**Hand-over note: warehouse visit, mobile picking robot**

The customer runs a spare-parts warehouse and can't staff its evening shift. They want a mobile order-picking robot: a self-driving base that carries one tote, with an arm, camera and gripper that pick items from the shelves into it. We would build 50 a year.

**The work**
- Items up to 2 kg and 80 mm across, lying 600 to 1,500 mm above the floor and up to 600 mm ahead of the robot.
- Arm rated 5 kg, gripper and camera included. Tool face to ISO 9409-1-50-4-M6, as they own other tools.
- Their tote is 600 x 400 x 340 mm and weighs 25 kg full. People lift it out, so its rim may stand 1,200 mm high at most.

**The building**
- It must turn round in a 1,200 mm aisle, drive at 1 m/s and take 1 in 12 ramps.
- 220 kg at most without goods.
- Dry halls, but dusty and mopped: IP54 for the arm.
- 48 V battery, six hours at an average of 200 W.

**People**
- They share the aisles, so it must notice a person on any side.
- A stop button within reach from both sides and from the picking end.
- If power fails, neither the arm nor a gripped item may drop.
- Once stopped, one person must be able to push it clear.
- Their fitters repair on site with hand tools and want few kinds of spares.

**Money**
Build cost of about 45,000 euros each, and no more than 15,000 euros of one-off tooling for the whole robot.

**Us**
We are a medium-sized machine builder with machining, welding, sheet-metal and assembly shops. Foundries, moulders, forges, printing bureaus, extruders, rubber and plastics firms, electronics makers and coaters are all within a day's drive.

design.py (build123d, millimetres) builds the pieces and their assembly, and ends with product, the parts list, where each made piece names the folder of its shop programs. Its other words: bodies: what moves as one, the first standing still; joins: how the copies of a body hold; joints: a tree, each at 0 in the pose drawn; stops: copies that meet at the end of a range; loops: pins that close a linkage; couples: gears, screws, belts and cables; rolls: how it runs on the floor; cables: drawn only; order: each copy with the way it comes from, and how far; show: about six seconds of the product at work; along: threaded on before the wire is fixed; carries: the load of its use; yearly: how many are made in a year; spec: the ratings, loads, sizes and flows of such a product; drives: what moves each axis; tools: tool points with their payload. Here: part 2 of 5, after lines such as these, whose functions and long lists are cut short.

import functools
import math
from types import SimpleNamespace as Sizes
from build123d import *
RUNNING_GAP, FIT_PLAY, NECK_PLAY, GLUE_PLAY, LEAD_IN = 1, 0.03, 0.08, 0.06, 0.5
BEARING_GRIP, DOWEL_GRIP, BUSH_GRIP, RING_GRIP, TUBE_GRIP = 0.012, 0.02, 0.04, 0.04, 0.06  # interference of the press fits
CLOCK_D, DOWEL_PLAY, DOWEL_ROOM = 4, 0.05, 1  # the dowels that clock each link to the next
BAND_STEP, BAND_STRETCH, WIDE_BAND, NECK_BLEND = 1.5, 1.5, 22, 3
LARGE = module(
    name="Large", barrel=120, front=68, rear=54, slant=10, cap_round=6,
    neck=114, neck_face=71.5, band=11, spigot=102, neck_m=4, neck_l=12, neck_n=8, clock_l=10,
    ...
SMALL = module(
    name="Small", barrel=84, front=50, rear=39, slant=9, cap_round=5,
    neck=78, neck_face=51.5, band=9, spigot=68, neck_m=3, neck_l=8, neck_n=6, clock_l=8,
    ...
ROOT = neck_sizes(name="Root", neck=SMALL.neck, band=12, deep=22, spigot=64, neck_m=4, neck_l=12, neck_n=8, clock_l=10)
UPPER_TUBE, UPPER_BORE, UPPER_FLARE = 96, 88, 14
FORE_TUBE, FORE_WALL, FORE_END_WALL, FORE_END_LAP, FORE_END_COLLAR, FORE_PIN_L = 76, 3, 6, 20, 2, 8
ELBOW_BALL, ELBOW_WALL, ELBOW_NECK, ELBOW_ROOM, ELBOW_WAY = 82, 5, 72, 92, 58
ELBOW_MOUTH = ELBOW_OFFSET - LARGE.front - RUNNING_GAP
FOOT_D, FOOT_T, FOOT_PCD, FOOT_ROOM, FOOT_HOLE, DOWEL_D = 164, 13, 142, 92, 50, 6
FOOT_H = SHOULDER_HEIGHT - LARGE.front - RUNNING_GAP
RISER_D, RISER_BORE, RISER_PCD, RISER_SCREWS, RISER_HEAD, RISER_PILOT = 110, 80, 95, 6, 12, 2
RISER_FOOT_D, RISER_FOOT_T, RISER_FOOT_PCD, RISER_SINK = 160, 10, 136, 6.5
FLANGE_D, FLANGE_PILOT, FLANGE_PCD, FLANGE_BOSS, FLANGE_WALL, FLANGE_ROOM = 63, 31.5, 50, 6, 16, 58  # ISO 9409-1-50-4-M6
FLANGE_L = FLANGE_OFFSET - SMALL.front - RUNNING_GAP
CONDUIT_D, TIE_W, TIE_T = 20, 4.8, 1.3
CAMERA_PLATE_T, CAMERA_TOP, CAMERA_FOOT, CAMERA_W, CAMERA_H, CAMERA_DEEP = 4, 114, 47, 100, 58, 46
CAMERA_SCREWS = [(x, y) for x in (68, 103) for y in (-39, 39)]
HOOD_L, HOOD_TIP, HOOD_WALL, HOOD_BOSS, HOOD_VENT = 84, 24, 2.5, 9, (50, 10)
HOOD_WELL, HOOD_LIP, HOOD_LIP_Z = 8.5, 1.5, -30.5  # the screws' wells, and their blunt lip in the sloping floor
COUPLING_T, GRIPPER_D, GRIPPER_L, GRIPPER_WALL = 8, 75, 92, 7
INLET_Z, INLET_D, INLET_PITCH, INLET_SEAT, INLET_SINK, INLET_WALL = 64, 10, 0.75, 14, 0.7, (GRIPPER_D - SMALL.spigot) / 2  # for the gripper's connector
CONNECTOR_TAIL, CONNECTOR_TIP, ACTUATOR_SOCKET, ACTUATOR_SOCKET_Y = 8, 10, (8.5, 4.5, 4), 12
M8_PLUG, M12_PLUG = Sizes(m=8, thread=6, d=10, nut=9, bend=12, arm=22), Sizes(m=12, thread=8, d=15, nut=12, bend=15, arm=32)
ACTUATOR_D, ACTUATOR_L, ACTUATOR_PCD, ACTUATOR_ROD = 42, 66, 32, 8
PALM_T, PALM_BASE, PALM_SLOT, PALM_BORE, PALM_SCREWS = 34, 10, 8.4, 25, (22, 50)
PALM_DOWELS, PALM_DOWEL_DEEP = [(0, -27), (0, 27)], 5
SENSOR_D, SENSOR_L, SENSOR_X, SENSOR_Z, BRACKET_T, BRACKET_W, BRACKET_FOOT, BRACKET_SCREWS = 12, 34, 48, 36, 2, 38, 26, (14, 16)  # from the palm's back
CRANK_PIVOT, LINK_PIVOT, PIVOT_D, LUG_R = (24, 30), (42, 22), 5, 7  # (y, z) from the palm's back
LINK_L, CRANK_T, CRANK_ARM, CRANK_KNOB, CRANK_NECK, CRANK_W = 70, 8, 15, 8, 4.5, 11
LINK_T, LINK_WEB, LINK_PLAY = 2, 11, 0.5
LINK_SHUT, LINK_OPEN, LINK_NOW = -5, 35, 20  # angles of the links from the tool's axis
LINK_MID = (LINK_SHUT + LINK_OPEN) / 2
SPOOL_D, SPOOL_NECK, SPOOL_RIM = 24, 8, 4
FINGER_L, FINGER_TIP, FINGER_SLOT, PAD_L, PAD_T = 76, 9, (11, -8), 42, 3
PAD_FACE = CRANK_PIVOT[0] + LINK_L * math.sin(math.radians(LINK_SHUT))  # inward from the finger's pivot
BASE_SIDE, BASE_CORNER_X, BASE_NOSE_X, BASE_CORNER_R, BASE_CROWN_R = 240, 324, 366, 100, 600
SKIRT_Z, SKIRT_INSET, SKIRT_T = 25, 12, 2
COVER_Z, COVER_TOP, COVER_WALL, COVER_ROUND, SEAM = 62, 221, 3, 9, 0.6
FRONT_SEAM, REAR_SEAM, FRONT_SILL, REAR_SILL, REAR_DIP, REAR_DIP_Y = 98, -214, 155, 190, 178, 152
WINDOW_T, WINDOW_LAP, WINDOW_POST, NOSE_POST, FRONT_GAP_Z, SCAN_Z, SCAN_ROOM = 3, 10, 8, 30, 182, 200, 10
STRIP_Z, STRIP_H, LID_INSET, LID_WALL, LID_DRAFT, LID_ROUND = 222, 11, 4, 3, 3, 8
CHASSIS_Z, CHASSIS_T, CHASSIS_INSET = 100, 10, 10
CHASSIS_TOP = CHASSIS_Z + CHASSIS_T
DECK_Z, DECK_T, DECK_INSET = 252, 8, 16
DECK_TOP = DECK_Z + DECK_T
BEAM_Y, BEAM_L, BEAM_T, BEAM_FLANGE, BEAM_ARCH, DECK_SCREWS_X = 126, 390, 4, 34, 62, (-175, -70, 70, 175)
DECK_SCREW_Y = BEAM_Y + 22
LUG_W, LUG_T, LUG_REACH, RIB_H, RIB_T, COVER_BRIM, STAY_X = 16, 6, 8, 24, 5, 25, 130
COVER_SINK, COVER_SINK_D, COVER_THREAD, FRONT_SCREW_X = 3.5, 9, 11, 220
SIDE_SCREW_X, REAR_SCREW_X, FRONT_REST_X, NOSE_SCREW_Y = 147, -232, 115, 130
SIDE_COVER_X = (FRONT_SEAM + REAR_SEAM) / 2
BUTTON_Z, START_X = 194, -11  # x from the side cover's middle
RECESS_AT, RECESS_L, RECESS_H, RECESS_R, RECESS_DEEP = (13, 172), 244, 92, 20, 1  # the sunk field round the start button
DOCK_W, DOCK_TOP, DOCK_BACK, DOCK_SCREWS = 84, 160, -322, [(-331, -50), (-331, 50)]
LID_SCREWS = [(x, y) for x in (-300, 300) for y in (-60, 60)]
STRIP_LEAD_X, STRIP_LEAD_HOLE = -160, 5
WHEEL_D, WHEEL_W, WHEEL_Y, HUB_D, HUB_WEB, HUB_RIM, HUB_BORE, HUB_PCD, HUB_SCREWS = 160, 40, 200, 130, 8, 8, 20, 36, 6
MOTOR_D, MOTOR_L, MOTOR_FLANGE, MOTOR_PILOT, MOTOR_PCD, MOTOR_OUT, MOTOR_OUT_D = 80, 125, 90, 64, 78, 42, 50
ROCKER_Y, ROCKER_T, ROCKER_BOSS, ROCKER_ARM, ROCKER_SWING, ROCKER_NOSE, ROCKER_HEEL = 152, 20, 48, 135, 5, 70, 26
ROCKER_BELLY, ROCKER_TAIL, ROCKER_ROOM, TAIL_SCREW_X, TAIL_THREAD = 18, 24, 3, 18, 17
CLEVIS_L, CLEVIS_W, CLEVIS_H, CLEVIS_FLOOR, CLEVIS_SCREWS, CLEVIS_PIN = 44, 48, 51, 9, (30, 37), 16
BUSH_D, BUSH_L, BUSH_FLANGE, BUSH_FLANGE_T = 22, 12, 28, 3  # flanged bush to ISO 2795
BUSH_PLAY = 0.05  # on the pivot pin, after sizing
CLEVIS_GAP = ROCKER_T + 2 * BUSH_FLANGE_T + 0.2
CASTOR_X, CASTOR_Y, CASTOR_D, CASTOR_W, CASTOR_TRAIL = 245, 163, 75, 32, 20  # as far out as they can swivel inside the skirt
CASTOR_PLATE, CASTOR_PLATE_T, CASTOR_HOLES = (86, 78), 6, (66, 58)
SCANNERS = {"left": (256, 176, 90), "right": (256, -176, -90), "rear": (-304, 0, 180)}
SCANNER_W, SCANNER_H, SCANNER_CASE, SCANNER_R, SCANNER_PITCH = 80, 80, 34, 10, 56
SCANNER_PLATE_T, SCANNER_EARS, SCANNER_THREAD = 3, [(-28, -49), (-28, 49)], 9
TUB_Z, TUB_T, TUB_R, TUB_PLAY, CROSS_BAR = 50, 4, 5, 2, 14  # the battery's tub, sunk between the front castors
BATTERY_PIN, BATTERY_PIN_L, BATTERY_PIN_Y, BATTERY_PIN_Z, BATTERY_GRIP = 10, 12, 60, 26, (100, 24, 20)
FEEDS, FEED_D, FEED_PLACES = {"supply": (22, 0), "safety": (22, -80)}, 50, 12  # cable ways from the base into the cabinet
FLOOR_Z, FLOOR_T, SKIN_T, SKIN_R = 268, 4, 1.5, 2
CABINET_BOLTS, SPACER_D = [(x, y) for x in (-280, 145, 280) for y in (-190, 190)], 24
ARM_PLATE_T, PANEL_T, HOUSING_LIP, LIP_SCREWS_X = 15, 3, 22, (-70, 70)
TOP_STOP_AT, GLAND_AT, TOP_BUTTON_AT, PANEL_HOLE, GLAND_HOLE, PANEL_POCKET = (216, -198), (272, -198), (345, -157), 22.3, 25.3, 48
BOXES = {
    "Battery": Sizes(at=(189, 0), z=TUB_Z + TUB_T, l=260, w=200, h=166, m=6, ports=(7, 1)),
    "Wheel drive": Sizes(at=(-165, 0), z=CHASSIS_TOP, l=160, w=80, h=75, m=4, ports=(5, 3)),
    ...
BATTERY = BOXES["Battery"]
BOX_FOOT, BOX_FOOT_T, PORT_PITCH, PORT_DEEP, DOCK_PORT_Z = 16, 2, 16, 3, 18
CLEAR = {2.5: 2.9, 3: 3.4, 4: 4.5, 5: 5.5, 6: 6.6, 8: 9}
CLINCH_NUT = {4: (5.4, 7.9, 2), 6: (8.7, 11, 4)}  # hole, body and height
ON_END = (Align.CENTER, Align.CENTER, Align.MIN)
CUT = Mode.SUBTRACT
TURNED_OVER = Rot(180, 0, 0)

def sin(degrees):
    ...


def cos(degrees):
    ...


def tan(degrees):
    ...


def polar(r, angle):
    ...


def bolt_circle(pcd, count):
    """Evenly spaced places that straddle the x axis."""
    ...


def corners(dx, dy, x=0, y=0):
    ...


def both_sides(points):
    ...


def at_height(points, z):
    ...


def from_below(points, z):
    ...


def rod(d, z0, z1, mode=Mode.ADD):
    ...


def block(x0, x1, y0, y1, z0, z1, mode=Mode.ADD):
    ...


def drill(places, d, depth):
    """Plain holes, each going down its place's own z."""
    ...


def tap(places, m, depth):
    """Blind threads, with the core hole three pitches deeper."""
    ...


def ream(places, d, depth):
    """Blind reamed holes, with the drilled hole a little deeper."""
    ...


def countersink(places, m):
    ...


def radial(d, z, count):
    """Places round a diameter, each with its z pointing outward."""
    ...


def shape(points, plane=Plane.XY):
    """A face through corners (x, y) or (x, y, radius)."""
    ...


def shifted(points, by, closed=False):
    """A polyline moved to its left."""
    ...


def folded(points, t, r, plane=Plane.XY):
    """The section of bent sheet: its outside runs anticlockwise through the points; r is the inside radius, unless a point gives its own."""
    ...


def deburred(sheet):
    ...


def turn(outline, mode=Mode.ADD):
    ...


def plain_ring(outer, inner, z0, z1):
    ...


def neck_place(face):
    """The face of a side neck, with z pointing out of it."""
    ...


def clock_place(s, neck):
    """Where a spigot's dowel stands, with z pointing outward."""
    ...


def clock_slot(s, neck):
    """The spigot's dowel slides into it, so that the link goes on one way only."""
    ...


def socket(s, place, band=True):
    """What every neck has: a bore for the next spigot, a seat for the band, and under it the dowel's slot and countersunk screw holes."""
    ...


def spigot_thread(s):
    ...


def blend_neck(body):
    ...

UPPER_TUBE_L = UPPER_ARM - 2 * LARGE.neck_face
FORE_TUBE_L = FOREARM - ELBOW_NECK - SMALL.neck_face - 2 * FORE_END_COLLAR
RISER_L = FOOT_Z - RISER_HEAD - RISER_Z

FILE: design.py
def upper_arm_outline():
    s, half, collar = LARGE, UPPER_TUBE_L / 2, WIDE_BAND - LARGE.band
    spigot, end = (s.spigot - NECK_PLAY) / 2, half + s.band - 0.2
    top = [(UPPER_TUBE / 2, half - collar - UPPER_FLARE), (s.band_seat / 2, half - collar), (s.band_seat / 2, half), (spigot, half), (spigot, end, LEAD_IN), (UPPER_BORE / 2, end)]
    return top + [(r, -z, *rest) for r, z, *rest in top[::-1]]


def upper_arm_threads():
    return [p for side in (-1, 1) for p in radial(LARGE.spigot, side * (UPPER_TUBE_L + LARGE.band) / 2, LARGE.neck_n)]


UPPER_ARM_DOWELS = [clock_place(LARGE, neck) for neck in (Pos(0, 0, -UPPER_TUBE_L / 2), Pos(0, 0, UPPER_TUBE_L / 2) * TURNED_OVER)]


def make_upper_arm():
    with BuildPart() as part:
        turn(upper_arm_outline())
        drill(upper_arm_threads(), LARGE.neck_m, (LARGE.spigot - UPPER_BORE) / 2 + 1)
        drill(UPPER_ARM_DOWELS, CLOCK_D - DOWEL_GRIP, (LARGE.spigot - UPPER_BORE) / 2 + 1)
    return part.part


def elbow_section(ball, mouth, stock):
    """A ball that widens to the mouth."""
    r, top = ball / 2, ELBOW_MOUTH - LARGE.band
    lean = math.degrees(math.atan2(top - 3, mouth / 2) - math.acos(r / math.hypot(mouth / 2, top - 3)))
    apex_side = (r * math.tan(math.radians(90 + lean) / 2), -r, r)
    return shape([(0, -r), apex_side, (mouth / 2, top - 3), (mouth / 2, ELBOW_MOUTH + stock), (0, ELBOW_MOUTH + stock)], Plane.XZ)


def elbow_body(ball, mouth, neck, stock=0):
    with BuildPart() as body:
        revolve(elbow_section(ball, mouth, stock), Axis.Z)
        with Locations(Rot(0, 90, 0)):
            rod(neck, 0, ELBOW_NECK + stock)
        if ball == ELBOW_BALL:
            blend_neck(body)
    return body.part


ELBOW_OUTSIDE, ELBOW_INSIDE = (ELBOW_BALL, LARGE.neck, ROOT.neck), (ELBOW_BALL - 2 * ELBOW_WALL, ELBOW_ROOM, ELBOW_WAY)


def make_elbow():
    with BuildPart() as part:
        add(elbow_body(*ELBOW_OUTSIDE))
        add(elbow_body(*ELBOW_INSIDE), mode=CUT)
        socket(LARGE, Pos(0, 0, ELBOW_MOUTH))
        socket(ROOT, neck_place(ELBOW_NECK))
    return part.part


def cross_pin(z):
    """Where a pin goes through the forearm's tube into one of its ends; it sets the end's angle while the glue cures."""
    return Pos(FORE_TUBE / 2, 0, z) * Rot(0, 90, 0)


FORE_TUBE_PINS, FORE_END_PIN = [cross_pin(z) for z in (FORE_END_LAP / 2, FORE_TUBE_L - FORE_END_LAP / 2)], cross_pin(FORE_END_COLLAR + FORE_END_LAP / 2)


def make_forearm_tube():
    with BuildPart() as part:
        add(plain_ring(FORE_TUBE, FORE_TUBE - 2 * FORE_WALL, 0, FORE_TUBE_L))
        drill(FORE_TUBE_PINS, CLOCK_D - DOWEL_GRIP, FORE_WALL + 1)
    return part.part


def forearm_end_outline(s):
    lap, end, bore = FORE_TUBE / 2 - FORE_WALL - 0.1, FORE_END_COLLAR + FORE_END_LAP, s.spigot / 2 - FORE_END_WALL
    spigot = (s.spigot - (FIT_PLAY if s is ROOT else NECK_PLAY)) / 2
    return [(bore, 0.2 - s.deep, LEAD_IN), (spigot, 0.2 - s.deep, LEAD_IN), (spigot, 0), (FORE_TUBE / 2, 0), (FORE_TUBE / 2, FORE_END_COLLAR), (lap, FORE_END_COLLAR),
            (lap, end, 1), (lap - 3, end), (lap - 3, 8), (bore, 4)]


def forearm_end(s):
    with BuildPart() as part:
        turn(forearm_end_outline(s))
        drill(radial(s.spigot, -s.band / 2, s.neck_n), s.neck_m, FORE_END_WALL + 1)
        drill([clock_place(s, Pos()), FORE_END_PIN], CLOCK_D - DOWEL_GRIP, FORE_END_WALL + 1)
    return part.part


def make_forearm_root():
    return forearm_end(ROOT)


def make_forearm_end():
    return forearm_end(SMALL)


def socket_outline(s, face):
    """The end of a turned neck, from the outside in."""
    return [(s.neck / 2, face - s.band), (s.band_seat / 2, face - s.band), (s.band_seat / 2, face), (s.spigot / 2, face, LEAD_IN), (s.spigot / 2, face - s.band)]


def foot_outline():
    return [(FOOT_HOLE / 2, 0, 1), (FOOT_D / 2, 0, 1), (FOOT_D / 2, FOOT_T, 2), (LARGE.neck / 2, FOOT_T, 2), *socket_outline(LARGE, FOOT_H),
            (FOOT_ROOM / 2, FOOT_H - LARGE.band), (FOOT_ROOM / 2, 8), (FOOT_HOLE / 2, 8, 1)]


FOOT_DOWELS = [(0, side * FOOT_PCD / 2) for side in (-1, 1)]


def make_foot():
    with BuildPart() as part:
        turn(foot_outline())
        socket(LARGE, Pos(0, 0, FOOT_H), band=False)
        drill(at_height(bolt_circle(FOOT_PCD, 4), FOOT_T), CLEAR[8], FOOT_T)
        drill(at_height(FOOT_DOWELS, FOOT_T), DOWEL_D + 0.05, FOOT_T)
    return part.part


def riser_head_outline():
    pilot = (RISER_BORE - 2 * FIT_PLAY) / 2
    return [(FOOT_HOLE / 2, -3, 1), (pilot, -3, LEAD_IN), (pilot, 0), (FOOT_D / 2, 0, 1), (FOOT_D / 2, RISER_HEAD, 1), (FOOT_HOLE / 2, RISER_HEAD, 1)]


def make_riser_head():
    screws = at_height(bolt_circle(RISER_PCD, RISER_SCREWS), RISER_HEAD)
    with BuildPart() as part:
        turn(riser_head_outline())
        drill(screws, CLEAR[6], RISER_HEAD)
        drill(screws, 11, RISER_SINK)
        drill(at_height(bolt_circle(FOOT_PCD, 4), RISER_HEAD), 8, RISER_HEAD)
        drill(at_height(FOOT_DOWELS, RISER_HEAD), DOWEL_D - DOWEL_GRIP, RISER_HEAD)
    return part.part


def riser_foot_outline():
    pilot, under = (RISER_BORE - 2 * FIT_PLAY) / 2, 0.2 - RISER_PILOT
    return [(FOOT_HOLE / 2, under, 1), (RISER_D / 2, under, LEAD_IN), (RISER_D / 2, 0), (RISER_FOOT_D / 2, 0, LEAD_IN), (RISER_FOOT_D / 2, RISER_FOOT_T, 1), (pilot, RISER_FOOT_T),
            (pilot, RISER_FOOT_T + 3, LEAD_IN), (FOOT_HOLE / 2, RISER_FOOT_T + 3, 1)]


RISER_FOOT_SCREWS, RISER_FOOT_BOLTS = from_below(bolt_circle(RISER_PCD, RISER_SCREWS), 0.2 - RISER_PILOT), bolt_circle(RISER_FOOT_PCD, RISER_SCREWS)


def make_riser_foot():
    with BuildPart() as part:
        turn(riser_foot_outline())
        drill(RISER_FOOT_SCREWS, CLEAR[6], RISER_FOOT_T + RISER_PILOT)
        drill(RISER_FOOT_SCREWS, 11, RISER_SINK)
        drill(at_height(RISER_FOOT_BOLTS, RISER_FOOT_T), CLEAR[8], RISER_FOOT_T)
    return part.part


def riser_outline():
    return [(RISER_BORE / 2, 0, LEAD_IN), (RISER_D / 2, 0, LEAD_IN), (RISER_D / 2, RISER_L, LEAD_IN), (RISER_BORE / 2, RISER_L, LEAD_IN)]


RISER_THREAD = 16


def make_riser():
    with BuildPart() as part:
        turn(riser_outline())
        tap(at_height(bolt_circle(RISER_PCD, RISER_SCREWS), RISER_L), 6, RISER_THREAD)
        tap(from_below(bolt_circle(RISER_PCD, RISER_SCREWS), 0), 6, RISER_THREAD)
    return part.part


def tool_flange_outline():
    """The tool face lies on z = 0, the neck above it."""
    return [(0, FLANGE_BOSS), (FLANGE_PILOT / 2, FLANGE_BOSS), (FLANGE_PILOT / 2, 0, LEAD_IN), (FLANGE_D / 2, 0, LEAD_IN), (FLANGE_D / 2, FLANGE_BOSS), (SMALL.neck / 2, FLANGE_BOSS, 2),
            *socket_outline(SMALL, FLANGE_L), (FLANGE_ROOM / 2, FLANGE_L - SMALL.band), (FLANGE_ROOM / 2, FLANGE_WALL), (0, FLANGE_WALL)]


FLANGE_THREAD, FLANGE_DOWEL, FLANGE_DOWEL_DEEP = 10, (-FLANGE_PCD / 2, 0), 8


def make_tool_flange():
    with BuildPart() as part:
        turn(tool_flange_outline())
        socket(SMALL, Pos(0, 0, FLANGE_L), band=False)
        tap(from_below(bolt_circle(FLANGE_PCD, 4), 0), 6, FLANGE_THREAD)
        ream([Pos(*FLANGE_DOWEL) * TURNED_OVER], DOWEL_D - DOWEL_GRIP, FLANGE_DOWEL_DEEP)
    return part.part


def tie_eye(tube):
    """From a link's axis to the conduit that is tied to it."""
    return tube / 2 + TIE_T + CONDUIT_D / 2 + 0.5


def make_conduit_tie(tube):
    """The conduit slides in its loop, and draws on the slack at the riser when the elbow straightens."""
    with BuildPart() as tie:
        with BuildSketch():
            for wall, mode in ((TIE_T, Mode.ADD), (0, CUT)):
                Circle(tube / 2 + wall, mode=mode)
                with Locations((tie_eye(tube), 0)):
                    Circle(CONDUIT_D / 2 + 0.5 + wall, mode=mode)
            with Locations(Rot(0, 0, -60) * Pos(tube / 2 + 3.5, 0)):
                Rectangle(6, 7)
        extrude(amount=TIE_W / 2, both=True)
    return tie.part


# ================================================================ camera and gripper
CAMERA_WAY, TOOL_GLAND, TOOL_EAR = (85, 0), (-20, 56), 19  # the camera's plug, and the end of the conduit
CAMERA_LOW = CAMERA_TOP - CAMERA_H + 2
CAMERA_CONNECTOR_L, HOOD_INLET = 13, 8
CAMERA_CONNECTOR = Pos(*CAMERA_WAY, -CAMERA_CONNECTOR_L) * TURNED_OVER  # its tip, from the camera's back
CAMERA_LEAD_Z = CAMERA_PLATE_T - CAMERA_CONNECTOR_L - M12_PLUG.bend


def make_camera_plate():
    half, (x, y) = CAMERA_W / 2, TOOL_GLAND
    with BuildPart() as part:
        with BuildSketch():
            Circle(GRIPPER_D / 2)
            add(shape([(0, -30), (CAMERA_FOOT - 10, -30, 6), (CAMERA_FOOT, -half, 6), (CAMERA_TOP, -half, 6), (CAMERA_TOP, half, 6), (x + TOOL_EAR + 6, half, 5),
                       (x + TOOL_EAR, y + TOOL_EAR, 14), (x - TOOL_EAR, y + TOOL_EAR, 14), (x - TOOL_EAR, y - TOOL_EAR, 14), (x - 10, 0)]))
            for points, d in (([(0, 0)], FLANGE_PILOT + 0.4), (bolt_circle(FLANGE_PCD, 4), CLEAR[6]), ([FLANGE_DOWEL], DOWEL_D + 0.4), (CAMERA_SCREWS, CLEAR[4]),
                              ([CAMERA_WAY], 20), ([TOOL_GLAND], GLAND_HOLE)):
                with Locations(*points):
                    Circle(d / 2, mode=CUT)
        extrude(amount=CAMERA_PLATE_T)
    return part.part


def make_camera_hood():
    """Covers the camera's plug. The slot for its lead is open to the rim, so that the hood goes on over the plugged lead."""
    def section(z, low, wall):
        half = CAMERA_W / 2 - wall
        return shape([(low + wall, -half, 6 - wall), (CAMERA_TOP - wall, -half, 6 - wall), (CAMERA_TOP - wall, half, 6 - wall), (low + wall, half, 6 - wall)], Plane.XY.offset(z))

    tail = CAMERA_TOP - HOOD_TIP
    outside, lower = [section(0, CAMERA_FOOT, 0), section(-HOOD_L, tail, 0)], [(x, y) for x, y in CAMERA_SCREWS if x < tail]
    with BuildPart() as part:
        loft(outside, ruled=True)
        loft([section(0, CAMERA_FOOT, HOOD_WALL), section(HOOD_WALL - HOOD_L, tail - 1, HOOD_WALL)], ruled=True, mode=CUT)
        for x, y in CAMERA_SCREWS:  # the lower bosses run on to the sloping floor, and wall in their wells
            block(x - 6, x + 6, math.copysign(abs(y) - 6, y), math.copysign(CAMERA_W / 2 - 1.5, y), -HOOD_L if (x, y) in lower else -HOOD_BOSS, 0)
        loft(outside, ruled=True, mode=Mode.INTERSECT)
        drill(at_height(CAMERA_SCREWS, 0), CLEAR[4], HOOD_BOSS)
        drill(at_height(CAMERA_SCREWS, -HOOD_BOSS), HOOD_WELL, HOOD_L)
        drill([Pos(x - HOOD_LIP, y, HOOD_LIP_Z) for x, y in lower], HOOD_WELL, HOOD_L)
        with BuildSketch(Plane.XZ.offset(-CAMERA_W / 2)):
            with Locations((CAMERA_WAY[0], 0)):
                SlotCenterToCenter(-2 * CAMERA_LEAD_Z, HOOD_INLET, rotation=90)
        extrude(amount=HOOD_WALL + 1, mode=CUT)
        with BuildSketch(Plane.XY.offset(-HOOD_L)):
            with Locations((CAMERA_TOP - HOOD_TIP / 2, 0)):
                SlotOverall(*HOOD_VENT, rotation=90)
        extrude(amount=HOOD_WALL, mode=CUT)
    return part.part


def make_camera():
    low = CAMERA_LOW
    with BuildPart() as camera:
        block(low, CAMERA_TOP, -CAMERA_W / 2, CAMERA_W / 2, 0, CAMERA_DEEP)
        fillet(camera.edges().filter_by(Axis.Z), 6)
        chamfer(camera.faces().sort_by(Axis.Z)[-1].edges(), 2)
        drill(at_height([((low + CAMERA_TOP) / 2, y) for y in (-32, 0, 32)], CAMERA_DEEP), 18, 2)  # two lenses and the projector
        drill(from_below(CAMERA_SCREWS, 0), 4, 8)
        with Locations(CAMERA_CONNECTOR):
            rod(M12_PLUG.m, -CAMERA_CONNECTOR_L, 0)
    return camera.part


def make_cord_plug(s):
    """Its z = 0 lies on the connector's tip, and its cord leaves along x."""
    r, nut = s.d / 2, s.nut - s.thread
    with BuildPart() as plug:
        turn([(s.m / 2, -s.thread), (r, -s.thread, 0.3), (r, nut), (r - 1, nut), (r - 1, s.bend + r, 1), (0, s.bend + r), (0, 0), (s.m / 2, 0)])
        with Locations(Pos(0, 0, s.bend) * Rot(0, 90, 0)):
            rod(s.d - 3, 0, s.arm)
    return plug.part


def make_gripper_connector():
    """Its flange's seat lies on z = 0."""
    r, tip, flange = INLET_D / 2, M8_PLUG.m / 2, INLET_SEAT / 2 - 0.5
    with BuildPart() as connector:
        turn([(0, -CONNECTOR_TAIL), (r, -CONNECTOR_TAIL, LEAD_IN), (r, 0), (flange, 0), (flange, 3), (tip, 3), (tip, CONNECTOR_TIP, 0.3), (0, CONNECTOR_TIP)])
        for side in (-1, 1):  # flats for a spanner
            block(side * (r + 0.5), side * INLET_SEAT, -flange, flange, 1, 3, CUT)
    return connector.part


def make_camera_strap():
    """A cable tie round camera and gripper."""
    def loop(out):
        half, r, (x, y) = CAMERA_W / 2 + out, GRIPPER_D / 2 + out, (CAMERA_LOW + 6, CAMERA_W / 2 - 6)
        lean = math.degrees(math.acos((GRIPPER_D / 2 - 6) / math.hypot(x, y)) - math.atan2(x, y))
        flank = r / cos(lean)
        side = [(-r, flank - r * tan(lean), r), ((half - flank) / tan(lean), half, 6 + out), (CAMERA_TOP + out, half, 6 + out)]
        return shape(side + [(x, -y, q) for x, y, q in side[::-1]])

    with BuildPart() as strap:
        extrude(loop(TIE_T), TIE_W / 2, both=True)
        extrude(loop(0), TIE_W / 2, both=True, mode=CUT)
        block(CAMERA_TOP + TIE_T, CAMERA_TOP + 6, -20, -13, -TIE_W / 2 - 1, TIE_W / 2 + 1)
    return strap.part


def coupling_outline():
    spigot, pilot, end = (SMALL.spigot - NECK_PLAY) / 2, (FLANGE_PILOT - FIT_PLAY) / 2, COUPLING_T + SMALL.band - 0.2
    return [(COUPLING_BORE / 2, -CAMERA_PLATE_T - 4), (pilot, -CAMERA_PLATE_T - 4, LEAD_IN), (pilot, 0), (GRIPPER_D / 2, 0, LEAD_IN), (GRIPPER_D / 2, COUPLING_T),
            (spigot, COUPLING_T), (spigot, end, LEAD_IN), (COUPLING_BORE / 2, end)]


COUPLING_BORE, COUPLING_LAND, COUPLING_SCREWS, COUPLING_DOWEL_DEEP = 20, 8, 4, 6
COUPLING_RADIALS = [Rot(0, 0, 45) * p for p in radial(GRIPPER_D, 0, COUPLING_SCREWS)]
COUPLING_THREADS = [Rot(0, 0, 45) * p for p in radial(SMALL.spigot, COUPLING_T + SMALL.band / 2, COUPLING_SCREWS)]

GRIPPER_NECK = Rot(0, 0, -67.5) * TURNED_OVER  # its dowel lies between a screw and a counterbore
COUPLING_DOWEL = clock_place(SMALL, Pos(0, 0, COUPLING_T) * GRIPPER_NECK)


def make_coupling():
    top = COUPLING_T + SMALL.band
    with BuildPart() as part:
        turn(coupling_outline())
        drill(at_height(bolt_circle(FLANGE_PCD, 4), top), CLEAR[6], top)
        drill(at_height(bolt_circle(FLANGE_PCD, 4), top), 11, top - COUPLING_LAND)
        ream([Pos(*FLANGE_DOWEL) * TURNED_OVER], DOWEL_D + 0.05, COUPLING_DOWEL_DEEP)
        tap(COUPLING_THREADS, 3, spigot_thread(SMALL))
        ream([COUPLING_DOWEL], CLOCK_D - DOWEL_GRIP, SMALL.clock_deep)
    return part.part


def gripper_body_outline():
    return [(SMALL.spigot / 2, 0, LEAD_IN), (GRIPPER_D / 2, 0), (GRIPPER_D / 2, GRIPPER_L, 3), (ACTUATOR_ROD / 2 + 4, GRIPPER_L),
            (ACTUATOR_ROD / 2 + 4, GRIPPER_L - GRIPPER_WALL), (SMALL.spigot / 2, GRIPPER_L - GRIPPER_WALL)]


GRIPPER_INLET = Rot(0, 0, 90) * Pos(GRIPPER_D / 2 - INLET_SINK, 0, INLET_Z) * Rot(0, 90, 0)


def make_gripper_body():
    screws = [Pos(0, 0, SMALL.band / 2) * p for p in COUPLING_RADIALS]
    with BuildPart() as part:
        turn(gripper_body_outline())
        drill(screws, CLEAR[3], 5)
        countersink(screws, 3)
        clock_slot(SMALL, GRIPPER_NECK)
        drill([GRIPPER_INLET * Pos(0, 0, INLET_SINK)], INLET_SEAT, INLET_SINK)
        drill([GRIPPER_INLET], INLET_D, INLET_WALL + 1.5)
        drill(at_height(corners(*PALM_SCREWS), GRIPPER_L), CLEAR[4], GRIPPER_WALL)
        drill(at_height(PALM_DOWELS, GRIPPER_L), CLOCK_D - DOWEL_GRIP, GRIPPER_WALL)
        drill(at_height(bolt_circle(ACTUATOR_PCD, 4), GRIPPER_L), CLEAR[3], GRIPPER_WALL)
        drill(at_height(bolt_circle(ACTUATOR_PCD, 4), GRIPPER_L), 6.5, 3.5)
    return part.part


def spool_place(angle):
    """From the palm's back to the middle of the spool, with the links at that angle."""
    return CRANK_PIVOT[1] + CRANK_ARM * sin(angle - LINK_MID)


SPOOL_HALF = CRANK_KNOB / 2 + 0.15
ROD_L, ROD_NUT = 62, 8
ROD_BACK = GRIPPER_WALL - SPOOL_HALF - SPOOL_RIM - ROD_L  # from the actuator's face, less the spool's place


def make_actuator():
    """Brushless motor, ball screw, brake and drive in one case; its face lies on z = 0, and its back has a keyed socket."""
    r, back, ahead = ACTUATOR_ROD / 2, ROD_BACK + spool_place(LINK_SHUT), ROD_BACK + spool_place(LINK_OPEN) + ROD_NUT
    with BuildPart() as case:
        turn([(0, -ACTUATOR_L), (ACTUATOR_D / 2, -ACTUATOR_L, 1), (ACTUATOR_D / 2, 0, LEAD_IN), (r + 3.97, 0), (r + 3.97, 3), (r + 0.03, 3), (r + 0.03, ahead),
              (r + 3.03, ahead), (r + 3.03, back), (0, back)])
        drill(at_height(bolt_circle(ACTUATOR_PCD, 4), 0), 3, 6)
        with Locations((0, ACTUATOR_SOCKET_Y, -ACTUATOR_L)):
            Box(*ACTUATOR_SOCKET, align=ON_END, mode=CUT)
    return case.part


def make_actuator_rod():
    r = ACTUATOR_ROD / 2
    with BuildPart() as ram:
        turn([(0, -ROD_L), (r + 3, -ROD_L), (r + 3, ROD_NUT - ROD_L), (r, ROD_NUT - ROD_L), (r, 0), (0, 0)])
        drill([Pos()], 4, 10)
    return ram.part


def spool_outline():
    return [(CLEAR[4] / 2, -SPOOL_HALF - SPOOL_RIM), (SPOOL_D / 2, -SPOOL_HALF - SPOOL_RIM, LEAD_IN), (SPOOL_D / 2, SPOOL_HALF + SPOOL_RIM, LEAD_IN),
            (CLEAR[4] / 2, SPOOL_HALF + SPOOL_RIM)]


def make_spool():
    """Its groove takes the knobs of both cranks."""
    with BuildPart() as part:
        turn(spool_outline())
        add(plain_ring(SPOOL_D + 2, SPOOL_NECK, -SPOOL_HALF, SPOOL_HALF), mode=CUT)
    return part.part


def palm_section():
    (cy, cz), (ly, lz) = CRANK_PIVOT, LINK_PIVOT
    half = [(ly - 6, 0, 2), (ly + LUG_R, lz - 6, 6), (ly + LUG_R, lz + 4.5, LUG_R - 0.5), (cy + 2, cz + LUG_R + 1, LUG_R)]
    return shape(half + [(-y, z, r) for y, z, r in half[::-1]], Plane.YZ)


PALM_PIVOTS = [(side * y, z) for y, z in (CRANK_PIVOT, LINK_PIVOT) for side in (-1, 1)]
PALM_THREAD, BRACKET_THREAD = 8, 5
BRACKET_HOLES = [Pos(PALM_T / 2, side * BRACKET_SCREWS[0], BRACKET_SCREWS[1]) * Rot(0, 90, 0) for side in (-1, 1)]


def make_palm():
    with BuildPart() as part:
        extrude(palm_section(), PALM_T / 2, both=True)
        block(-PALM_SLOT / 2, PALM_SLOT / 2, -60, 60, PALM_BASE, 60, CUT)
        rod(PALM_BORE, 0, 60, CUT)
        drill([Pos(PALM_T / 2, y, z) * Rot(0, 90, 0) for y, z in PALM_PIVOTS], PIVOT_D - DOWEL_GRIP, PALM_T)
        tap(from_below(corners(*PALM_SCREWS), 0), 4, PALM_THREAD)
        ream(from_below(PALM_DOWELS, 0), CLOCK_D + DOWEL_PLAY, PALM_DOWEL_DEEP)
        tap(BRACKET_HOLES, 3, BRACKET_THREAD)
    return part.part

def make_sensor_bracket():
    """An angle on the palm's side; the sensor in it looks along the fingers."""
    x, half, tip = PALM_T / 2, BRACKET_W / 2, SENSOR_X + SENSOR_D
    with BuildPart() as part:
        extrude(folded([(tip, SENSOR_Z), (x, SENSOR_Z), (x, SENSOR_Z - BRACKET_FOOT)], BRACKET_T, BRACKET_T, Plane.XZ), half, both=True)
        extrude(shape([(x, -half), (x + 14, -half), (tip, -10, 4), (tip, 10, 4), (x + 14, half), (x, half)]), SENSOR_Z, mode=Mode.INTERSECT)
        drill([Pos(SENSOR_X, 0, SENSOR_Z)], SENSOR_D + 0.3, BRACKET_T)
        drill([p * Pos(0, 0, BRACKET_T) for p in BRACKET_HOLES], CLEAR[3], BRACKET_T)
    return part.part


def make_item_sensor():
    """Its collar lies on z = 0, behind the bracket; its nose points to -z, its connector to +z."""
    r, tip = SENSOR_D / 2, M8_PLUG.m / 2
    with BuildPart() as sensor:
        turn([(0, -10), (r, -10, LEAD_IN), (r, 0), (r + 2, 0), (r + 2, 4), (r, 4), (r, SENSOR_L - 8, 1), (tip, SENSOR_L - 8), (tip, SENSOR_L, 0.3), (0, SENSOR_L)])
    return sensor.part


CRANK_KNOB_AT = polar(CRANK_ARM, 90 + LINK_MID)


def make_crank():
    """The long arm lies along x; the knob on the short arm rides in the spool."""
    with BuildPart() as part:
        with BuildSketch():
            with Locations((LINK_L / 2, 0)):
                SlotCenterToCenter(LINK_L, CRANK_W)
            add(Rot(0, 0, 90 + LINK_MID) * shape([(0, 0.5 - CRANK_W / 2), (CRANK_ARM, -CRANK_NECK / 2), (CRANK_ARM, CRANK_NECK / 2), (0, CRANK_W / 2 - 0.5)]))
            with Locations(CRANK_KNOB_AT):
                Circle(CRANK_KNOB / 2)
            with Locations((0, 0), (LINK_L, 0)):
                Circle((PIVOT_D + 0.05) / 2, mode=CUT)
        extrude(amount=CRANK_T / 2, both=True)
    return part.part


def make_outer_link():
    """A channel that straddles palm and finger; its pins lie on x, its web at -y."""
    half = PALM_T / 2 + LINK_PLAY + LINK_T
    with BuildPart() as part:
        extrude(folded([(LUG_R, half), (-LINK_WEB - LINK_T, half), (-LINK_WEB - LINK_T, -half), (LUG_R, -half)], LINK_T, LINK_T, Plane.YZ.offset(-LUG_R)),
                LINK_L + 2 * LUG_R, dir=(1, 0, 0))
        extrude(shape([(-LUG_R, -20), (LINK_L + LUG_R, -20), (LINK_L + LUG_R, LUG_R, LUG_R - 0.5), (-LUG_R, LUG_R, LUG_R - 0.5)]), half, both=True, mode=Mode.INTERSECT)
        with BuildSketch(Plane.XZ.offset(LINK_WEB)):
            with Locations((LINK_L / 2, 0)):
                SlotOverall(LINK_L - 8, 18)
        extrude(amount=LINK_T, mode=CUT)
        drill(at_height([(0, 0), (LINK_L, 0)], half), PIVOT_D + 0.05, 2 * half)
    return part.part


FINGER_PINS = [(0, 0), (LINK_PIVOT[1] - CRANK_PIVOT[1], CRANK_PIVOT[0] - LINK_PIVOT[0])]


def finger_section():
    """x runs to the tip, y toward the other finger."""
    (ox, oy), face = FINGER_PINS[1], PAD_FACE - PAD_T
    return shape([(ox - LUG_R, oy - LUG_R, 6.5), (ox + 12, oy - LUG_R, 8), (34, face - FINGER_TIP - 6, 20), (FINGER_L, face - FINGER_TIP, 4), (FINGER_L, face),
                  (FINGER_L - PAD_L - 6, face, 4), (6, LUG_R, 10), (-LUG_R, LUG_R, 6), (ox - LUG_R, oy + 4, 4)])


def make_finger():
    end, floor = FINGER_SLOT
    slot = [(-30, -PALM_SLOT / 2), (end, -PALM_SLOT / 2, 3), (end, PALM_SLOT / 2, 3), (-30, PALM_SLOT / 2)]  # for the crank
    with BuildPart() as part:
        extrude(finger_section(), PALM_T / 2, both=True)
        extrude(shape(slot, Plane.XZ.offset(-floor)), PALM_T, dir=(0, 1, 0), mode=CUT)
        drill(at_height(FINGER_PINS, PALM_T / 2), PIVOT_D - DOWEL_GRIP, PALM_T)
    return part.part


def make_finger_pad():
    with BuildPart() as part:
        with BuildSketch():
            RectangleRounded(PAD_L, PALM_T, 4)
        extrude(amount=PAD_T)
    return part.part


# ================================================================ base: chassis and covers
def base_corners(inset):
    """The base's plan, anticlockwise from the front right corner, with the radius at each corner."""
    x, y, nose = BASE_CORNER_X, BASE_SIDE, BASE_NOSE_X
    points = shifted([(x, -y), (nose, 0), (x, y), (-x, y), (-nose, 0), (-x, -y)], inset, closed=True)
    return [(*p, (BASE_CROWN_R if abs(p[1]) < 1 else BASE_CORNER_R) - inset) for p in points]


def base_plan(inset, z=0):
    return shape(base_corners(inset), Plane.XY.offset(z))


def end_wrap(x, inset, t, z=0):
    """The section of a strip that is rolled round the front, from x on one side to x on the other."""
    return folded([(x, inset - BASE_SIDE), *[(px, py, r - t) for px, py, r in base_corners(inset)[:3]], (x, BASE_SIDE - inset)], t, 0, Plane.XY.offset(z))


def box_screws(box, at=None):
    """In the feet at both ends; the battery has two pins in place of its inner foot."""
    return corners(box.l + BOX_FOOT, 0.6 * box.w, *(at or box.at))[2 if box is BATTERY else 0:]


def side_cover_places():
    return [Pos(SIDE_COVER_X, 0, 0), Pos(SIDE_COVER_X, 0, 0) * Rot(0, 0, 180)]


def on_flank(x, side):
    """On a cover's outside, level with the chassis plate's top, with x pointing outward."""
    return Pos(x, side * BASE_SIDE, CHASSIS_TOP) * Rot(0, 0, 90 * side)


def on_nose(end, side):
    slope = (BASE_NOSE_X - BASE_CORNER_X) / BASE_SIDE
    return Pos(end * (BASE_NOSE_X - slope * NOSE_SCREW_Y), side * NOSE_SCREW_Y, CHASSIS_TOP) * Rot(0, 0, 90 - end * (90 - side * math.degrees(math.atan(slope))))


def end_lugs(end, sides=(1, -1)):
    return [place for side in sides for place in (on_flank(FRONT_SCREW_X if end > 0 else REAR_SCREW_X, side), on_nose(end, side))]


def side_lugs(side, x=SIDE_COVER_X):
    return [on_flank(x + k * SIDE_SCREW_X, side) for k in (-1, 1)]


def cover_screws(lugs, inset):
    """From outside into the edge of the chassis plate."""
    return [place * Pos(-inset, 0, -CHASSIS_T / 2) * Rot(0, 90, 0) for place in lugs]


TUB_BACK, TUB_SIDE = BATTERY.at[0] - BATTERY.l / 2 - TUB_PLAY, BATTERY.w / 2 + TUB_PLAY  # its inner faces
SKIRT_GAP, SKIRT_SILL = 2 * TUB_SIDE + 1, BATTERY.z - 0.5
CHASSIS_THREADS = {
    8: both_sides(corners(*CASTOR_HOLES, CASTOR_X, CASTOR_Y)),
    6: both_sides(corners(*CLEVIS_SCREWS, -ROCKER_ARM, ROCKER_Y)),
    4: [*DOCK_SCREWS, *[p for name in ("Wheel drive", "Power box", "Base controller") for p in box_screws(BOXES[name])]],
}
CHASSIS_EDGE_THREADS = cover_screws(end_lugs(1) + end_lugs(-1) + side_lugs(1) + side_lugs(-1), CHASSIS_INSET)


def chassis_plan():
    motor, boss, wheel, inner = TUB_BACK - CROSS_BAR, ROCKER_BOSS + 5, WHEEL_D / 2 + 1, WHEEL_Y - WHEEL_W / 2 - 2
    (l, w), heel = CASTOR_PLATE, -ROCKER_ARM - ROCKER_HEEL
    well = [(motor, ROCKER_Y - ROCKER_T / 2 - MOTOR_L - 5, 8), (motor, BEAM_Y - 12, 8), (boss, BEAM_Y - 2), (boss, inner), (wheel, inner, 2), (wheel, BASE_SIDE)]
    with BuildSketch() as plan:
        add(base_plan(CHASSIS_INSET))
        add(shape([(TUB_BACK, -TUB_SIDE, 2), (BASE_NOSE_X, -TUB_SIDE), (BASE_NOSE_X, TUB_SIDE), (TUB_BACK, TUB_SIDE, 2)]), mode=CUT)  # over the battery's tub
        for side in (-1, 1):  # a well for motor and wheel, and an opening for the rocker's tail with its castor
            add(shape([(x, side * y, *r) for x, y, *r in well] + [(-x, side * y, *r) for x, y, *r in well[::-1]]), mode=CUT)
            with Locations((-CASTOR_X, side * CASTOR_Y)):
                RectangleRounded(l + 10, w + 4, 10, mode=CUT)
            with Locations(((heel - CASTOR_X) / 2, side * ROCKER_Y)):
                RectangleRounded(heel + CASTOR_X, ROCKER_T + 2 * ROCKER_ROOM, 2, mode=CUT)
    return plan.sketch


def make_chassis_plate():
    with BuildPart() as part:
        extrude(chassis_plan(), CHASSIS_T)
        for m, points in CHASSIS_THREADS.items():
            drill(at_height(points, CHASSIS_T), m, CHASSIS_T)
        tap([Pos(0, 0, -CHASSIS_Z) * p for p in CHASSIS_EDGE_THREADS], 4, COVER_THREAD)
    return part.part


def make_chassis_beam():
    """Bridges the motor well and carries the deck; the web's inner face lies on y = 0."""
    high = DECK_Z - CHASSIS_TOP
    with BuildPart() as part:
        extrude(folded([(BEAM_FLANGE, high), (0, high), (0, 0)], BEAM_T, BEAM_T + 1, Plane.YZ), BEAM_L / 2, both=True)
        with BuildSketch(Plane.XZ):
            with Locations((0, WHEEL_D / 2 - CHASSIS_TOP)):
                Circle(BEAM_ARCH, mode=Mode.ADD)
            with Locations((-140, 70), (140, 70)):
                RectangleRounded(70, 70, 15)
            with Locations((0, BUTTON_Z - CHASSIS_TOP)):  # for a hand to reach the plugs, and for the buttons' leads
                RectangleRounded(120, 64, 15)
        extrude(amount=-BEAM_T, mode=CUT)
        drill(at_height([(x, DECK_SCREW_Y - BEAM_Y) for x in DECK_SCREWS_X], high), CLINCH_NUT[6][0], BEAM_T)
    return part.part


def make_cover_stay():
    """Welded to the beam; it stands behind a side cover's brim and takes a blow on the cover."""
    reach = BASE_SIDE - COVER_WALL - COVER_BRIM - BEAM_Y - BEAM_T - 0.5
    with BuildPart() as part:
        extrude(shape([(0, -RIB_H), (reach, -RIB_H / 3, 2), (reach, RIB_H / 3, 2), (0, RIB_H / 3)]), BEAM_T / 2, both=True)
    return part.part


def skirt_sheet():
    with BuildPart() as part:
        extrude(end_wrap(0.25, SKIRT_INSET, SKIRT_T, SKIRT_Z), CHASSIS_Z - SKIRT_Z)
    return part.part


def make_skirt():
    return deburred(skirt_sheet())


def make_front_skirt():
    """The battery slides out through its gap, behind the front covers."""
    with BuildPart() as part:
        add(skirt_sheet())
        block(0, BASE_NOSE_X, -SKIRT_GAP / 2, SKIRT_GAP / 2, SKIRT_SILL, CHASSIS_Z, CUT)
    return deburred(part.part)


def battery_pins(x, z):
    return [Pos(x, side * BATTERY_PIN_Y, z + BATTERY_PIN_Z) * Rot(0, -90, 0) for side in (-1, 1)]


def make_battery_tub():
    """Welded under the chassis plate and to the skirt, it ties the front castors together; the battery's pins go into its back."""
    side, back, bend = TUB_SIDE + TUB_T, TUB_BACK - TUB_T, TUB_T + TUB_R
    start, end = back + bend + TUB_T, box_screws(BATTERY)[0][0]
    with BuildPart() as part:
        extrude(folded([(-side, CHASSIS_Z), (-side, TUB_Z), (side, TUB_Z), (side, CHASSIS_Z)], TUB_T, TUB_R, Plane.YZ.offset(start)), end - start, dir=(1, 0, 0))
        extrude(folded([(back, CHASSIS_Z), (back, TUB_Z), (BASE_NOSE_X, TUB_Z)], TUB_T, TUB_R, Plane.XZ), side - bend - TUB_T, both=True)
        extrude(base_plan(SKIRT_INSET + SKIRT_T + 0.1), CHASSIS_Z, mode=Mode.INTERSECT)
        drill(battery_pins(back, BATTERY.z), BATTERY_PIN + 0.5, TUB_T)
        drill(at_height(box_screws(BATTERY), BATTERY.z), BATTERY.m, TUB_T)
    return part.part


DECK_SCREWS = both_sides([(x, DECK_SCREW_Y) for x in DECK_SCREWS_X])
SCANNER_PLACES = [Pos(x, y, DECK_Z - SCANNER_PLATE_T) * Rot(0, 0, heading) for x, y, heading in SCANNERS.values()]
SCANNER_SCREWS, SCANNER_PLATE_SCREWS = corners(SCANNER_PITCH, SCANNER_PITCH), [place * Pos(*ear) for place in SCANNER_PLACES for ear in SCANNER_EARS]
DECK_THREADS = {8: CABINET_BOLTS, 4: LID_SCREWS + [tuple(p.position)[:2] for p in SCANNER_PLATE_SCREWS]}


def make_deck():
    with BuildPart() as part:
        with BuildSketch():
            add(base_plan(DECK_INSET))
            with Locations((-150, 0), (160, 0)):
                RectangleRounded(190, 220, 25, mode=CUT)
            for points, d in ((DECK_SCREWS, CLEAR[6]), (FEEDS.values(), FEED_D + 10)):
                with Locations(*points):
                    Circle(d / 2, mode=CUT)
        extrude(amount=DECK_T)
        for m, points in DECK_THREADS.items():
            drill(at_height(points, DECK_T), m, DECK_T)
    return part.part


def make_scanner_plate():
    """Carries a scanner, and is screwed under the deck."""
    (x, y), (bolt_x, bolt_y), (own_x, own_y, _) = SCANNER_EARS[1], CABINET_BOLTS[-1], SCANNERS["left"]
    with BuildPart() as part:
        with BuildSketch():
            RectangleRounded(SCANNER_W, SCANNER_W, SCANNER_R)
            with Locations((x, 0)):
                SlotCenterToCenter(2 * y, 16, rotation=90)
            with Locations(*both_sides([(bolt_y - own_y, bolt_x - own_x)])):  # for the tip of a cabinet bolt
                Circle(5, mode=CUT)
        extrude(amount=SCANNER_PLATE_T)
        drill(at_height(SCANNER_EARS + SCANNER_SCREWS, SCANNER_PLATE_T), CLEAR[4], SCANNER_PLATE_T)
        countersink(at_height(SCANNER_SCREWS, SCANNER_PLATE_T), 4)
    return part.part


def lid_body(wall, low=STRIP_Z):
    """The lid's outside, or with a wall the room under it."""
    with BuildPart() as body:
        extrude(base_plan(LID_INSET + wall - (STRIP_Z - low) * tan(LID_DRAFT), low), DECK_TOP + LID_WALL - wall - low, taper=LID_DRAFT)
        fillet(body.faces().sort_by(Axis.Z)[-1].edges(), LID_ROUND - wall)
    return body.part


STRIP_LEAD = Pos(STRIP_LEAD_X, LID_INSET - BASE_SIDE, STRIP_Z + STRIP_H / 2) * Rot(90, 0, 0)
LID_HOLES = [(CABINET_BOLTS, SPACER_D + 2), (DECK_SCREWS, 14), (LID_SCREWS, 5), (FEEDS.values(), FEED_D + 10)]


def make_base_lid():
    with BuildPart() as part:
        add(lid_body(0))
        add(lid_body(LID_WALL), mode=CUT)
        for points, d in LID_HOLES:
            drill(at_height(points, DECK_TOP + LID_WALL), d, LID_WALL)
        drill([STRIP_LEAD], STRIP_LEAD_HOLE, 10)
    return part.part


def make_light_strip():
    with BuildPart() as strip:
        extrude(base_plan(0, STRIP_Z), STRIP_H)
        add(lid_body(0), mode=CUT)
    return strip.part


@functools.cache
def cover_shell():
    """The white shell all round the base, before it is divided."""
    with BuildPart() as room:
        extrude(base_plan(COVER_WALL, COVER_Z + COVER_WALL), COVER_TOP - COVER_Z)
        fillet(room.faces().sort_by(Axis.Z)[0].edges(), COVER_ROUND - COVER_WALL)
    with BuildPart() as shell:
        extrude(base_plan(0, COVER_Z), COVER_TOP - COVER_Z)
        fillet(shell.faces().sort_by(Axis.Z)[0].edges(), COVER_ROUND)
        add(room.part, mode=CUT)
        extrude(base_plan(COVER_ROUND + 0.5, COVER_Z), COVER_WALL + 1, mode=CUT)
    return shell.part


def lug(place):
    """A boss that lies against the edge of the chassis plate, under a ledge that rests on it."""
    with BuildPart() as boss:
        with Locations(place):
            block(-CHASSIS_INSET - LUG_REACH, -COVER_WALL / 2, -LUG_W / 2, LUG_W / 2, -(LUG_W + CHASSIS_T) / 2, LUG_T)
            block(-CHASSIS_INSET, -COVER_WALL / 2, -RIB_T / 2, RIB_T / 2, 0, RIB_H)
        extrude(base_plan(CHASSIS_INSET, CHASSIS_TOP), -RIB_H, mode=CUT)
    return boss.part


def screwed_lugs(places):
    add([lug(place) for place in places])
    drill(cover_screws(places, 0), CLEAR[4], CHASSIS_INSET + 1)
    drill(cover_screws(places, 0), COVER_SINK_D, COVER_SINK)


def corner_cover(end, seam, sill, side):
    with BuildPart() as part:
        add(cover_shell())
        block(seam + end * SEAM / 2, end * BASE_NOSE_X, side * SEAM / 2, side * BASE_SIDE * 2, 0, sill, Mode.INTERSECT)
        screwed_lugs(end_lugs(end, [side]))
        if end > 0:
            add(lug(on_flank(FRONT_REST_X, side)))
        else:  # the sill dips between the corners, over the opening for the charging contacts
            extrude(shape([(-REAR_DIP_Y, REAR_DIP), (REAR_DIP_Y, REAR_DIP), (REAR_DIP_Y + sill - REAR_DIP, sill), (REAR_DIP - sill - REAR_DIP_Y, sill)], Plane.YZ), -BASE_NOSE_X,
                    dir=(1, 0, 0), mode=CUT)
            block(-BASE_NOSE_X, seam, -DOCK_W / 2 - 1, DOCK_W / 2 + 1, CHASSIS_Z - 8, DOCK_TOP + 1, CUT)
    return part.part


def make_front_left_cover():
    return corner_cover(1, FRONT_SEAM, FRONT_SILL, 1)


def make_front_right_cover():
    return corner_cover(1, FRONT_SEAM, FRONT_SILL, -1)


def make_rear_left_cover():
    return corner_cover(-1, REAR_SEAM, REAR_SILL, 1)


def make_rear_right_cover():
    return corner_cover(-1, REAR_SEAM, REAR_SILL, -1)


START_BUTTON = Pos(START_X, RECESS_DEEP - BASE_SIDE, BUTTON_Z) * Rot(90, 0, 0)


def make_side_cover():
    half = (FRONT_SEAM - REAR_SEAM - SEAM) / 2
    with BuildPart() as part:
        add(cover_shell())
        block(-half, half, -2 * BASE_SIDE, 0, 0, COVER_TOP, Mode.INTERSECT)
        screwed_lugs(side_lugs(-1, 0))
        block(-half, half, 1 - BASE_SIDE, COVER_WALL + COVER_BRIM - BASE_SIDE, COVER_TOP - COVER_WALL, COVER_TOP)
        for wall, mode in ((COVER_WALL, Mode.ADD), (0, CUT)):
            with BuildSketch(Plane.XZ.offset(BASE_SIDE)):
                with Locations(RECESS_AT):
                    RectangleRounded(RECESS_L + wall, RECESS_H + wall, RECESS_R)
            extrude(amount=-RECESS_DEEP - wall, mode=mode)
        drill([START_BUTTON], PANEL_HOLE + 0.2, PANEL_T)
    return part.part


# The scanners look out through open gaps between these dark strips and the lid
WINDOWS = {
    "Front window": Sizes(start=FRONT_SEAM + SEAM / 2, z=FRONT_SILL - WINDOW_LAP, gap_z=FRONT_GAP_Z, nose_post=NOSE_POST),
    "Rear window": Sizes(start=SEAM / 2 - REAR_SEAM, z=REAR_DIP - WINDOW_LAP, gap_z=SCAN_Z - SCAN_ROOM, nose_post=0),
}


def window_strip(w):
    with BuildPart() as strip:
        extrude(end_wrap(w.start, COVER_WALL + 0.1, WINDOW_T, w.z), COVER_TOP - w.z)
    return strip.part


def window(w):
    with BuildPart() as part:
        add(window_strip(w))
        for side in (-1, 1):
            block(w.start + WINDOW_POST, BASE_NOSE_X, side * w.nose_post / 2, side * BASE_SIDE, w.gap_z, COVER_TOP, CUT)
    return part.part


def make_front_window():
    return window(WINDOWS["Front window"])


def make_rear_window():
    return window(WINDOWS["Rear window"])


def spacer_outline():
    return [(CLEAR[8] / 2, 0), (SPACER_D / 2, 0, LEAD_IN), (SPACER_D / 2, FLOOR_Z - DECK_TOP, LEAD_IN), (CLEAR[8] / 2, FLOOR_Z - DECK_TOP)]


def make_spacer():
    with BuildPart() as part:
        turn(spacer_outline())
    return part.part


# ================================================================ base: drives and castors
ROCKER_PIVOT, TAIL_SEAT = Pos(-ROCKER_ARM, 0, ROCKER_T), CHASSIS_TOP - WHEEL_D / 2
TAIL_THREADS = [Pos(side * TAIL_SCREW_X - CASTOR_X, TAIL_SEAT, ROCKER_T / 2) * Rot(90, 0, 0) for side in (-1, 1)]


def rocker_plan():
    """The axle lies at the origin. The nose stops under the chassis plate, and the back at the end of the plate's opening, through which the tail rises."""
    under, heel = CHASSIS_Z - WHEEL_D / 2, -ROCKER_ARM - ROCKER_HEEL
    nose, back = (under - (ROCKER_ARM + ROCKER_NOSE) * sin(ROCKER_SWING)) / cos(ROCKER_SWING), under * cos(ROCKER_SWING) - ROCKER_HEEL * sin(ROCKER_SWING)
    knee, end, top = CASTOR_PLATE[0] / 2 + 5 - CASTOR_X, -CASTOR_X - TAIL_SCREW_X - 12, TAIL_SEAT + ROCKER_TAIL
    with BuildSketch() as plan:
        Circle(ROCKER_BOSS)
        add(shape([(-20, -40), (-ROCKER_BOSS - 2, -ROCKER_BELLY, 10), (heel - 18, -ROCKER_BELLY, 20), (knee, TAIL_SEAT), (end, TAIL_SEAT), (end, top, 4), (knee + 14, top, 20),
                   (heel - 6, back, 6), (-ROCKER_ARM, back), (0, nose), (ROCKER_NOSE, nose), (ROCKER_NOSE, nose - 14, 4), (28, -36)]))
        Circle(MOTOR_PILOT / 2, mode=CUT)
    return plan.sketch


def rocker_body():
    with BuildPart() as part:
        extrude(rocker_plan(), ROCKER_T)
        drill([ROCKER_PIVOT], BUSH_D, ROCKER_T)
        chamfer([edge for edge in part.edges().filter_by(GeomType.CIRCLE) if round(2 * edge.radius, 2) in (BUSH_D, MOTOR_PILOT)], LEAD_IN)
        drill(at_height(bolt_circle(MOTOR_PCD, 4), ROCKER_T), CLEAR[6], ROCKER_T)
        tap(TAIL_THREADS, 8, TAIL_THREAD)
    return part.part


def make_rocker():
    return deburred(rocker_body())


def make_clevis():
    """Hangs under the chassis plate, which lies on z = 0."""
    with BuildPart() as part:
        block(-CLEVIS_L / 2, CLEVIS_L / 2, -CLEVIS_W / 2, CLEVIS_W / 2, -CLEVIS_H, 0)
        block(-CLEVIS_L, CLEVIS_L, -CLEVIS_GAP / 2, CLEVIS_GAP / 2, CLEVIS_FLOOR - CLEVIS_H, 0, CUT)
        drill(at_height(corners(*CLEVIS_SCREWS), 0), CLEAR[6], CLEVIS_H)
        drill([Pos(0, CLEVIS_W / 2, WHEEL_D / 2 - CHASSIS_Z) * Rot(-90, 0, 0)], CLEVIS_PIN - DOWEL_GRIP, CLEVIS_W)
    return part.part


def make_rocker_bush():
    """Its flange stops on z = 0. The press fit closes its bore, so a rocker's two bushes are then sized in line, with one mandrel, to the bore drawn, +0.018 / 0."""
    bore, seat, end = (CLEVIS_PIN + BUSH_PLAY) / 2, (BUSH_D + BUSH_GRIP) / 2, BUSH_FLANGE_T - BUSH_L
    with BuildPart() as bush:
        turn([(bore, end, 0.3), (seat, end, LEAD_IN), (seat, 0), (BUSH_FLANGE / 2, 0), (BUSH_FLANGE / 2, BUSH_FLANGE_T), (bore, BUSH_FLANGE_T, 0.3)])
    return bush.part


CASTOR_FOOT_SCREWS = from_below([(side * TAIL_SCREW_X, ROCKER_Y - CASTOR_Y) for side in (-1, 1)], 0)


def make_castor_foot():
    """Between a rocker's tail and its castor, level with the chassis plate."""
    with BuildPart() as part:
        with BuildSketch():
            RectangleRounded(*CASTOR_PLATE, 10)
        extrude(amount=CHASSIS_T)
        drill(at_height(corners(*CASTOR_HOLES), CHASSIS_T), 8, CHASSIS_T)
        drill(CASTOR_FOOT_SCREWS, CLEAR[8], CHASSIS_T)
        countersink(CASTOR_FOOT_SCREWS, 8)
    return part.part


HUB_BACK = WHEEL_Y - WHEEL_W / 2 - (ROCKER_Y - ROCKER_T / 2) - MOTOR_OUT  # the rim's inner edge, from the gearbox's output face


def wheel_hub_outline():
    r, outer = HUB_D / 2, HUB_BACK + WHEEL_W
    return [(HUB_BORE / 2, 0), (MOTOR_OUT_D / 2, 0), (MOTOR_OUT_D / 2, HUB_BACK, LEAD_IN), (r, HUB_BACK, LEAD_IN), (r, outer, LEAD_IN), (r - HUB_RIM, outer, 1),
            (r - HUB_RIM, HUB_WEB, 3), (HUB_BORE / 2, HUB_WEB)]


def make_wheel_hub():
    with BuildPart() as part:
        turn(wheel_hub_outline())
        drill(at_height(bolt_circle(HUB_PCD, HUB_SCREWS), HUB_WEB), CLEAR[6], HUB_WEB)
    return part.part


def make_tyre():
    with BuildPart() as tyre:
        revolve(shape([(HUB_D / 2 + 0.03, HUB_BACK), (WHEEL_D / 2, HUB_BACK, 4), (WHEEL_D / 2, HUB_BACK + WHEEL_W, 4), (HUB_D / 2 + 0.03, HUB_BACK + WHEEL_W)], Plane.XZ), Axis.Z)
    return tyre.part


def make_wheel_motor():
    """Brushless motor, planetary gearbox, encoder and brake; its flange's face lies on z = 0."""
    r, pilot = MOTOR_D / 2, (MOTOR_PILOT - FIT_PLAY) / 2
    with BuildPart() as motor:
        turn([(0, -MOTOR_L), (r - 6, -MOTOR_L, 2), (r - 6, -MOTOR_L + 30), (r, -MOTOR_L + 30, 1), (r, -12), (MOTOR_FLANGE / 2, -12), (MOTOR_FLANGE / 2, 0), (pilot, 0),
              (pilot, ROCKER_T + 2, 1),
              (20.05, ROCKER_T + 2), (20.05, -10), (0, -10)])
        drill(at_height(bolt_circle(MOTOR_PCD, 4), 0), 6, 11.5)
    return motor.part


def make_wheel_motor_output():
    r = (MOTOR_OUT_D - FIT_PLAY) / 2
    with BuildPart() as output:
        turn([(0, -9.9), (20, -9.9), (20, ROCKER_T + 2.1), (r, ROCKER_T + 2.1), (r, MOTOR_OUT, LEAD_IN), (0, MOTOR_OUT)])
        drill(at_height(bolt_circle(HUB_PCD, HUB_SCREWS), MOTOR_OUT), 6, 10)
    return output.part


CASTOR_AXLE = Pos(-CASTOR_TRAIL, 0, CASTOR_D / 2 - CHASSIS_Z) * Rot(90, 0, 0)
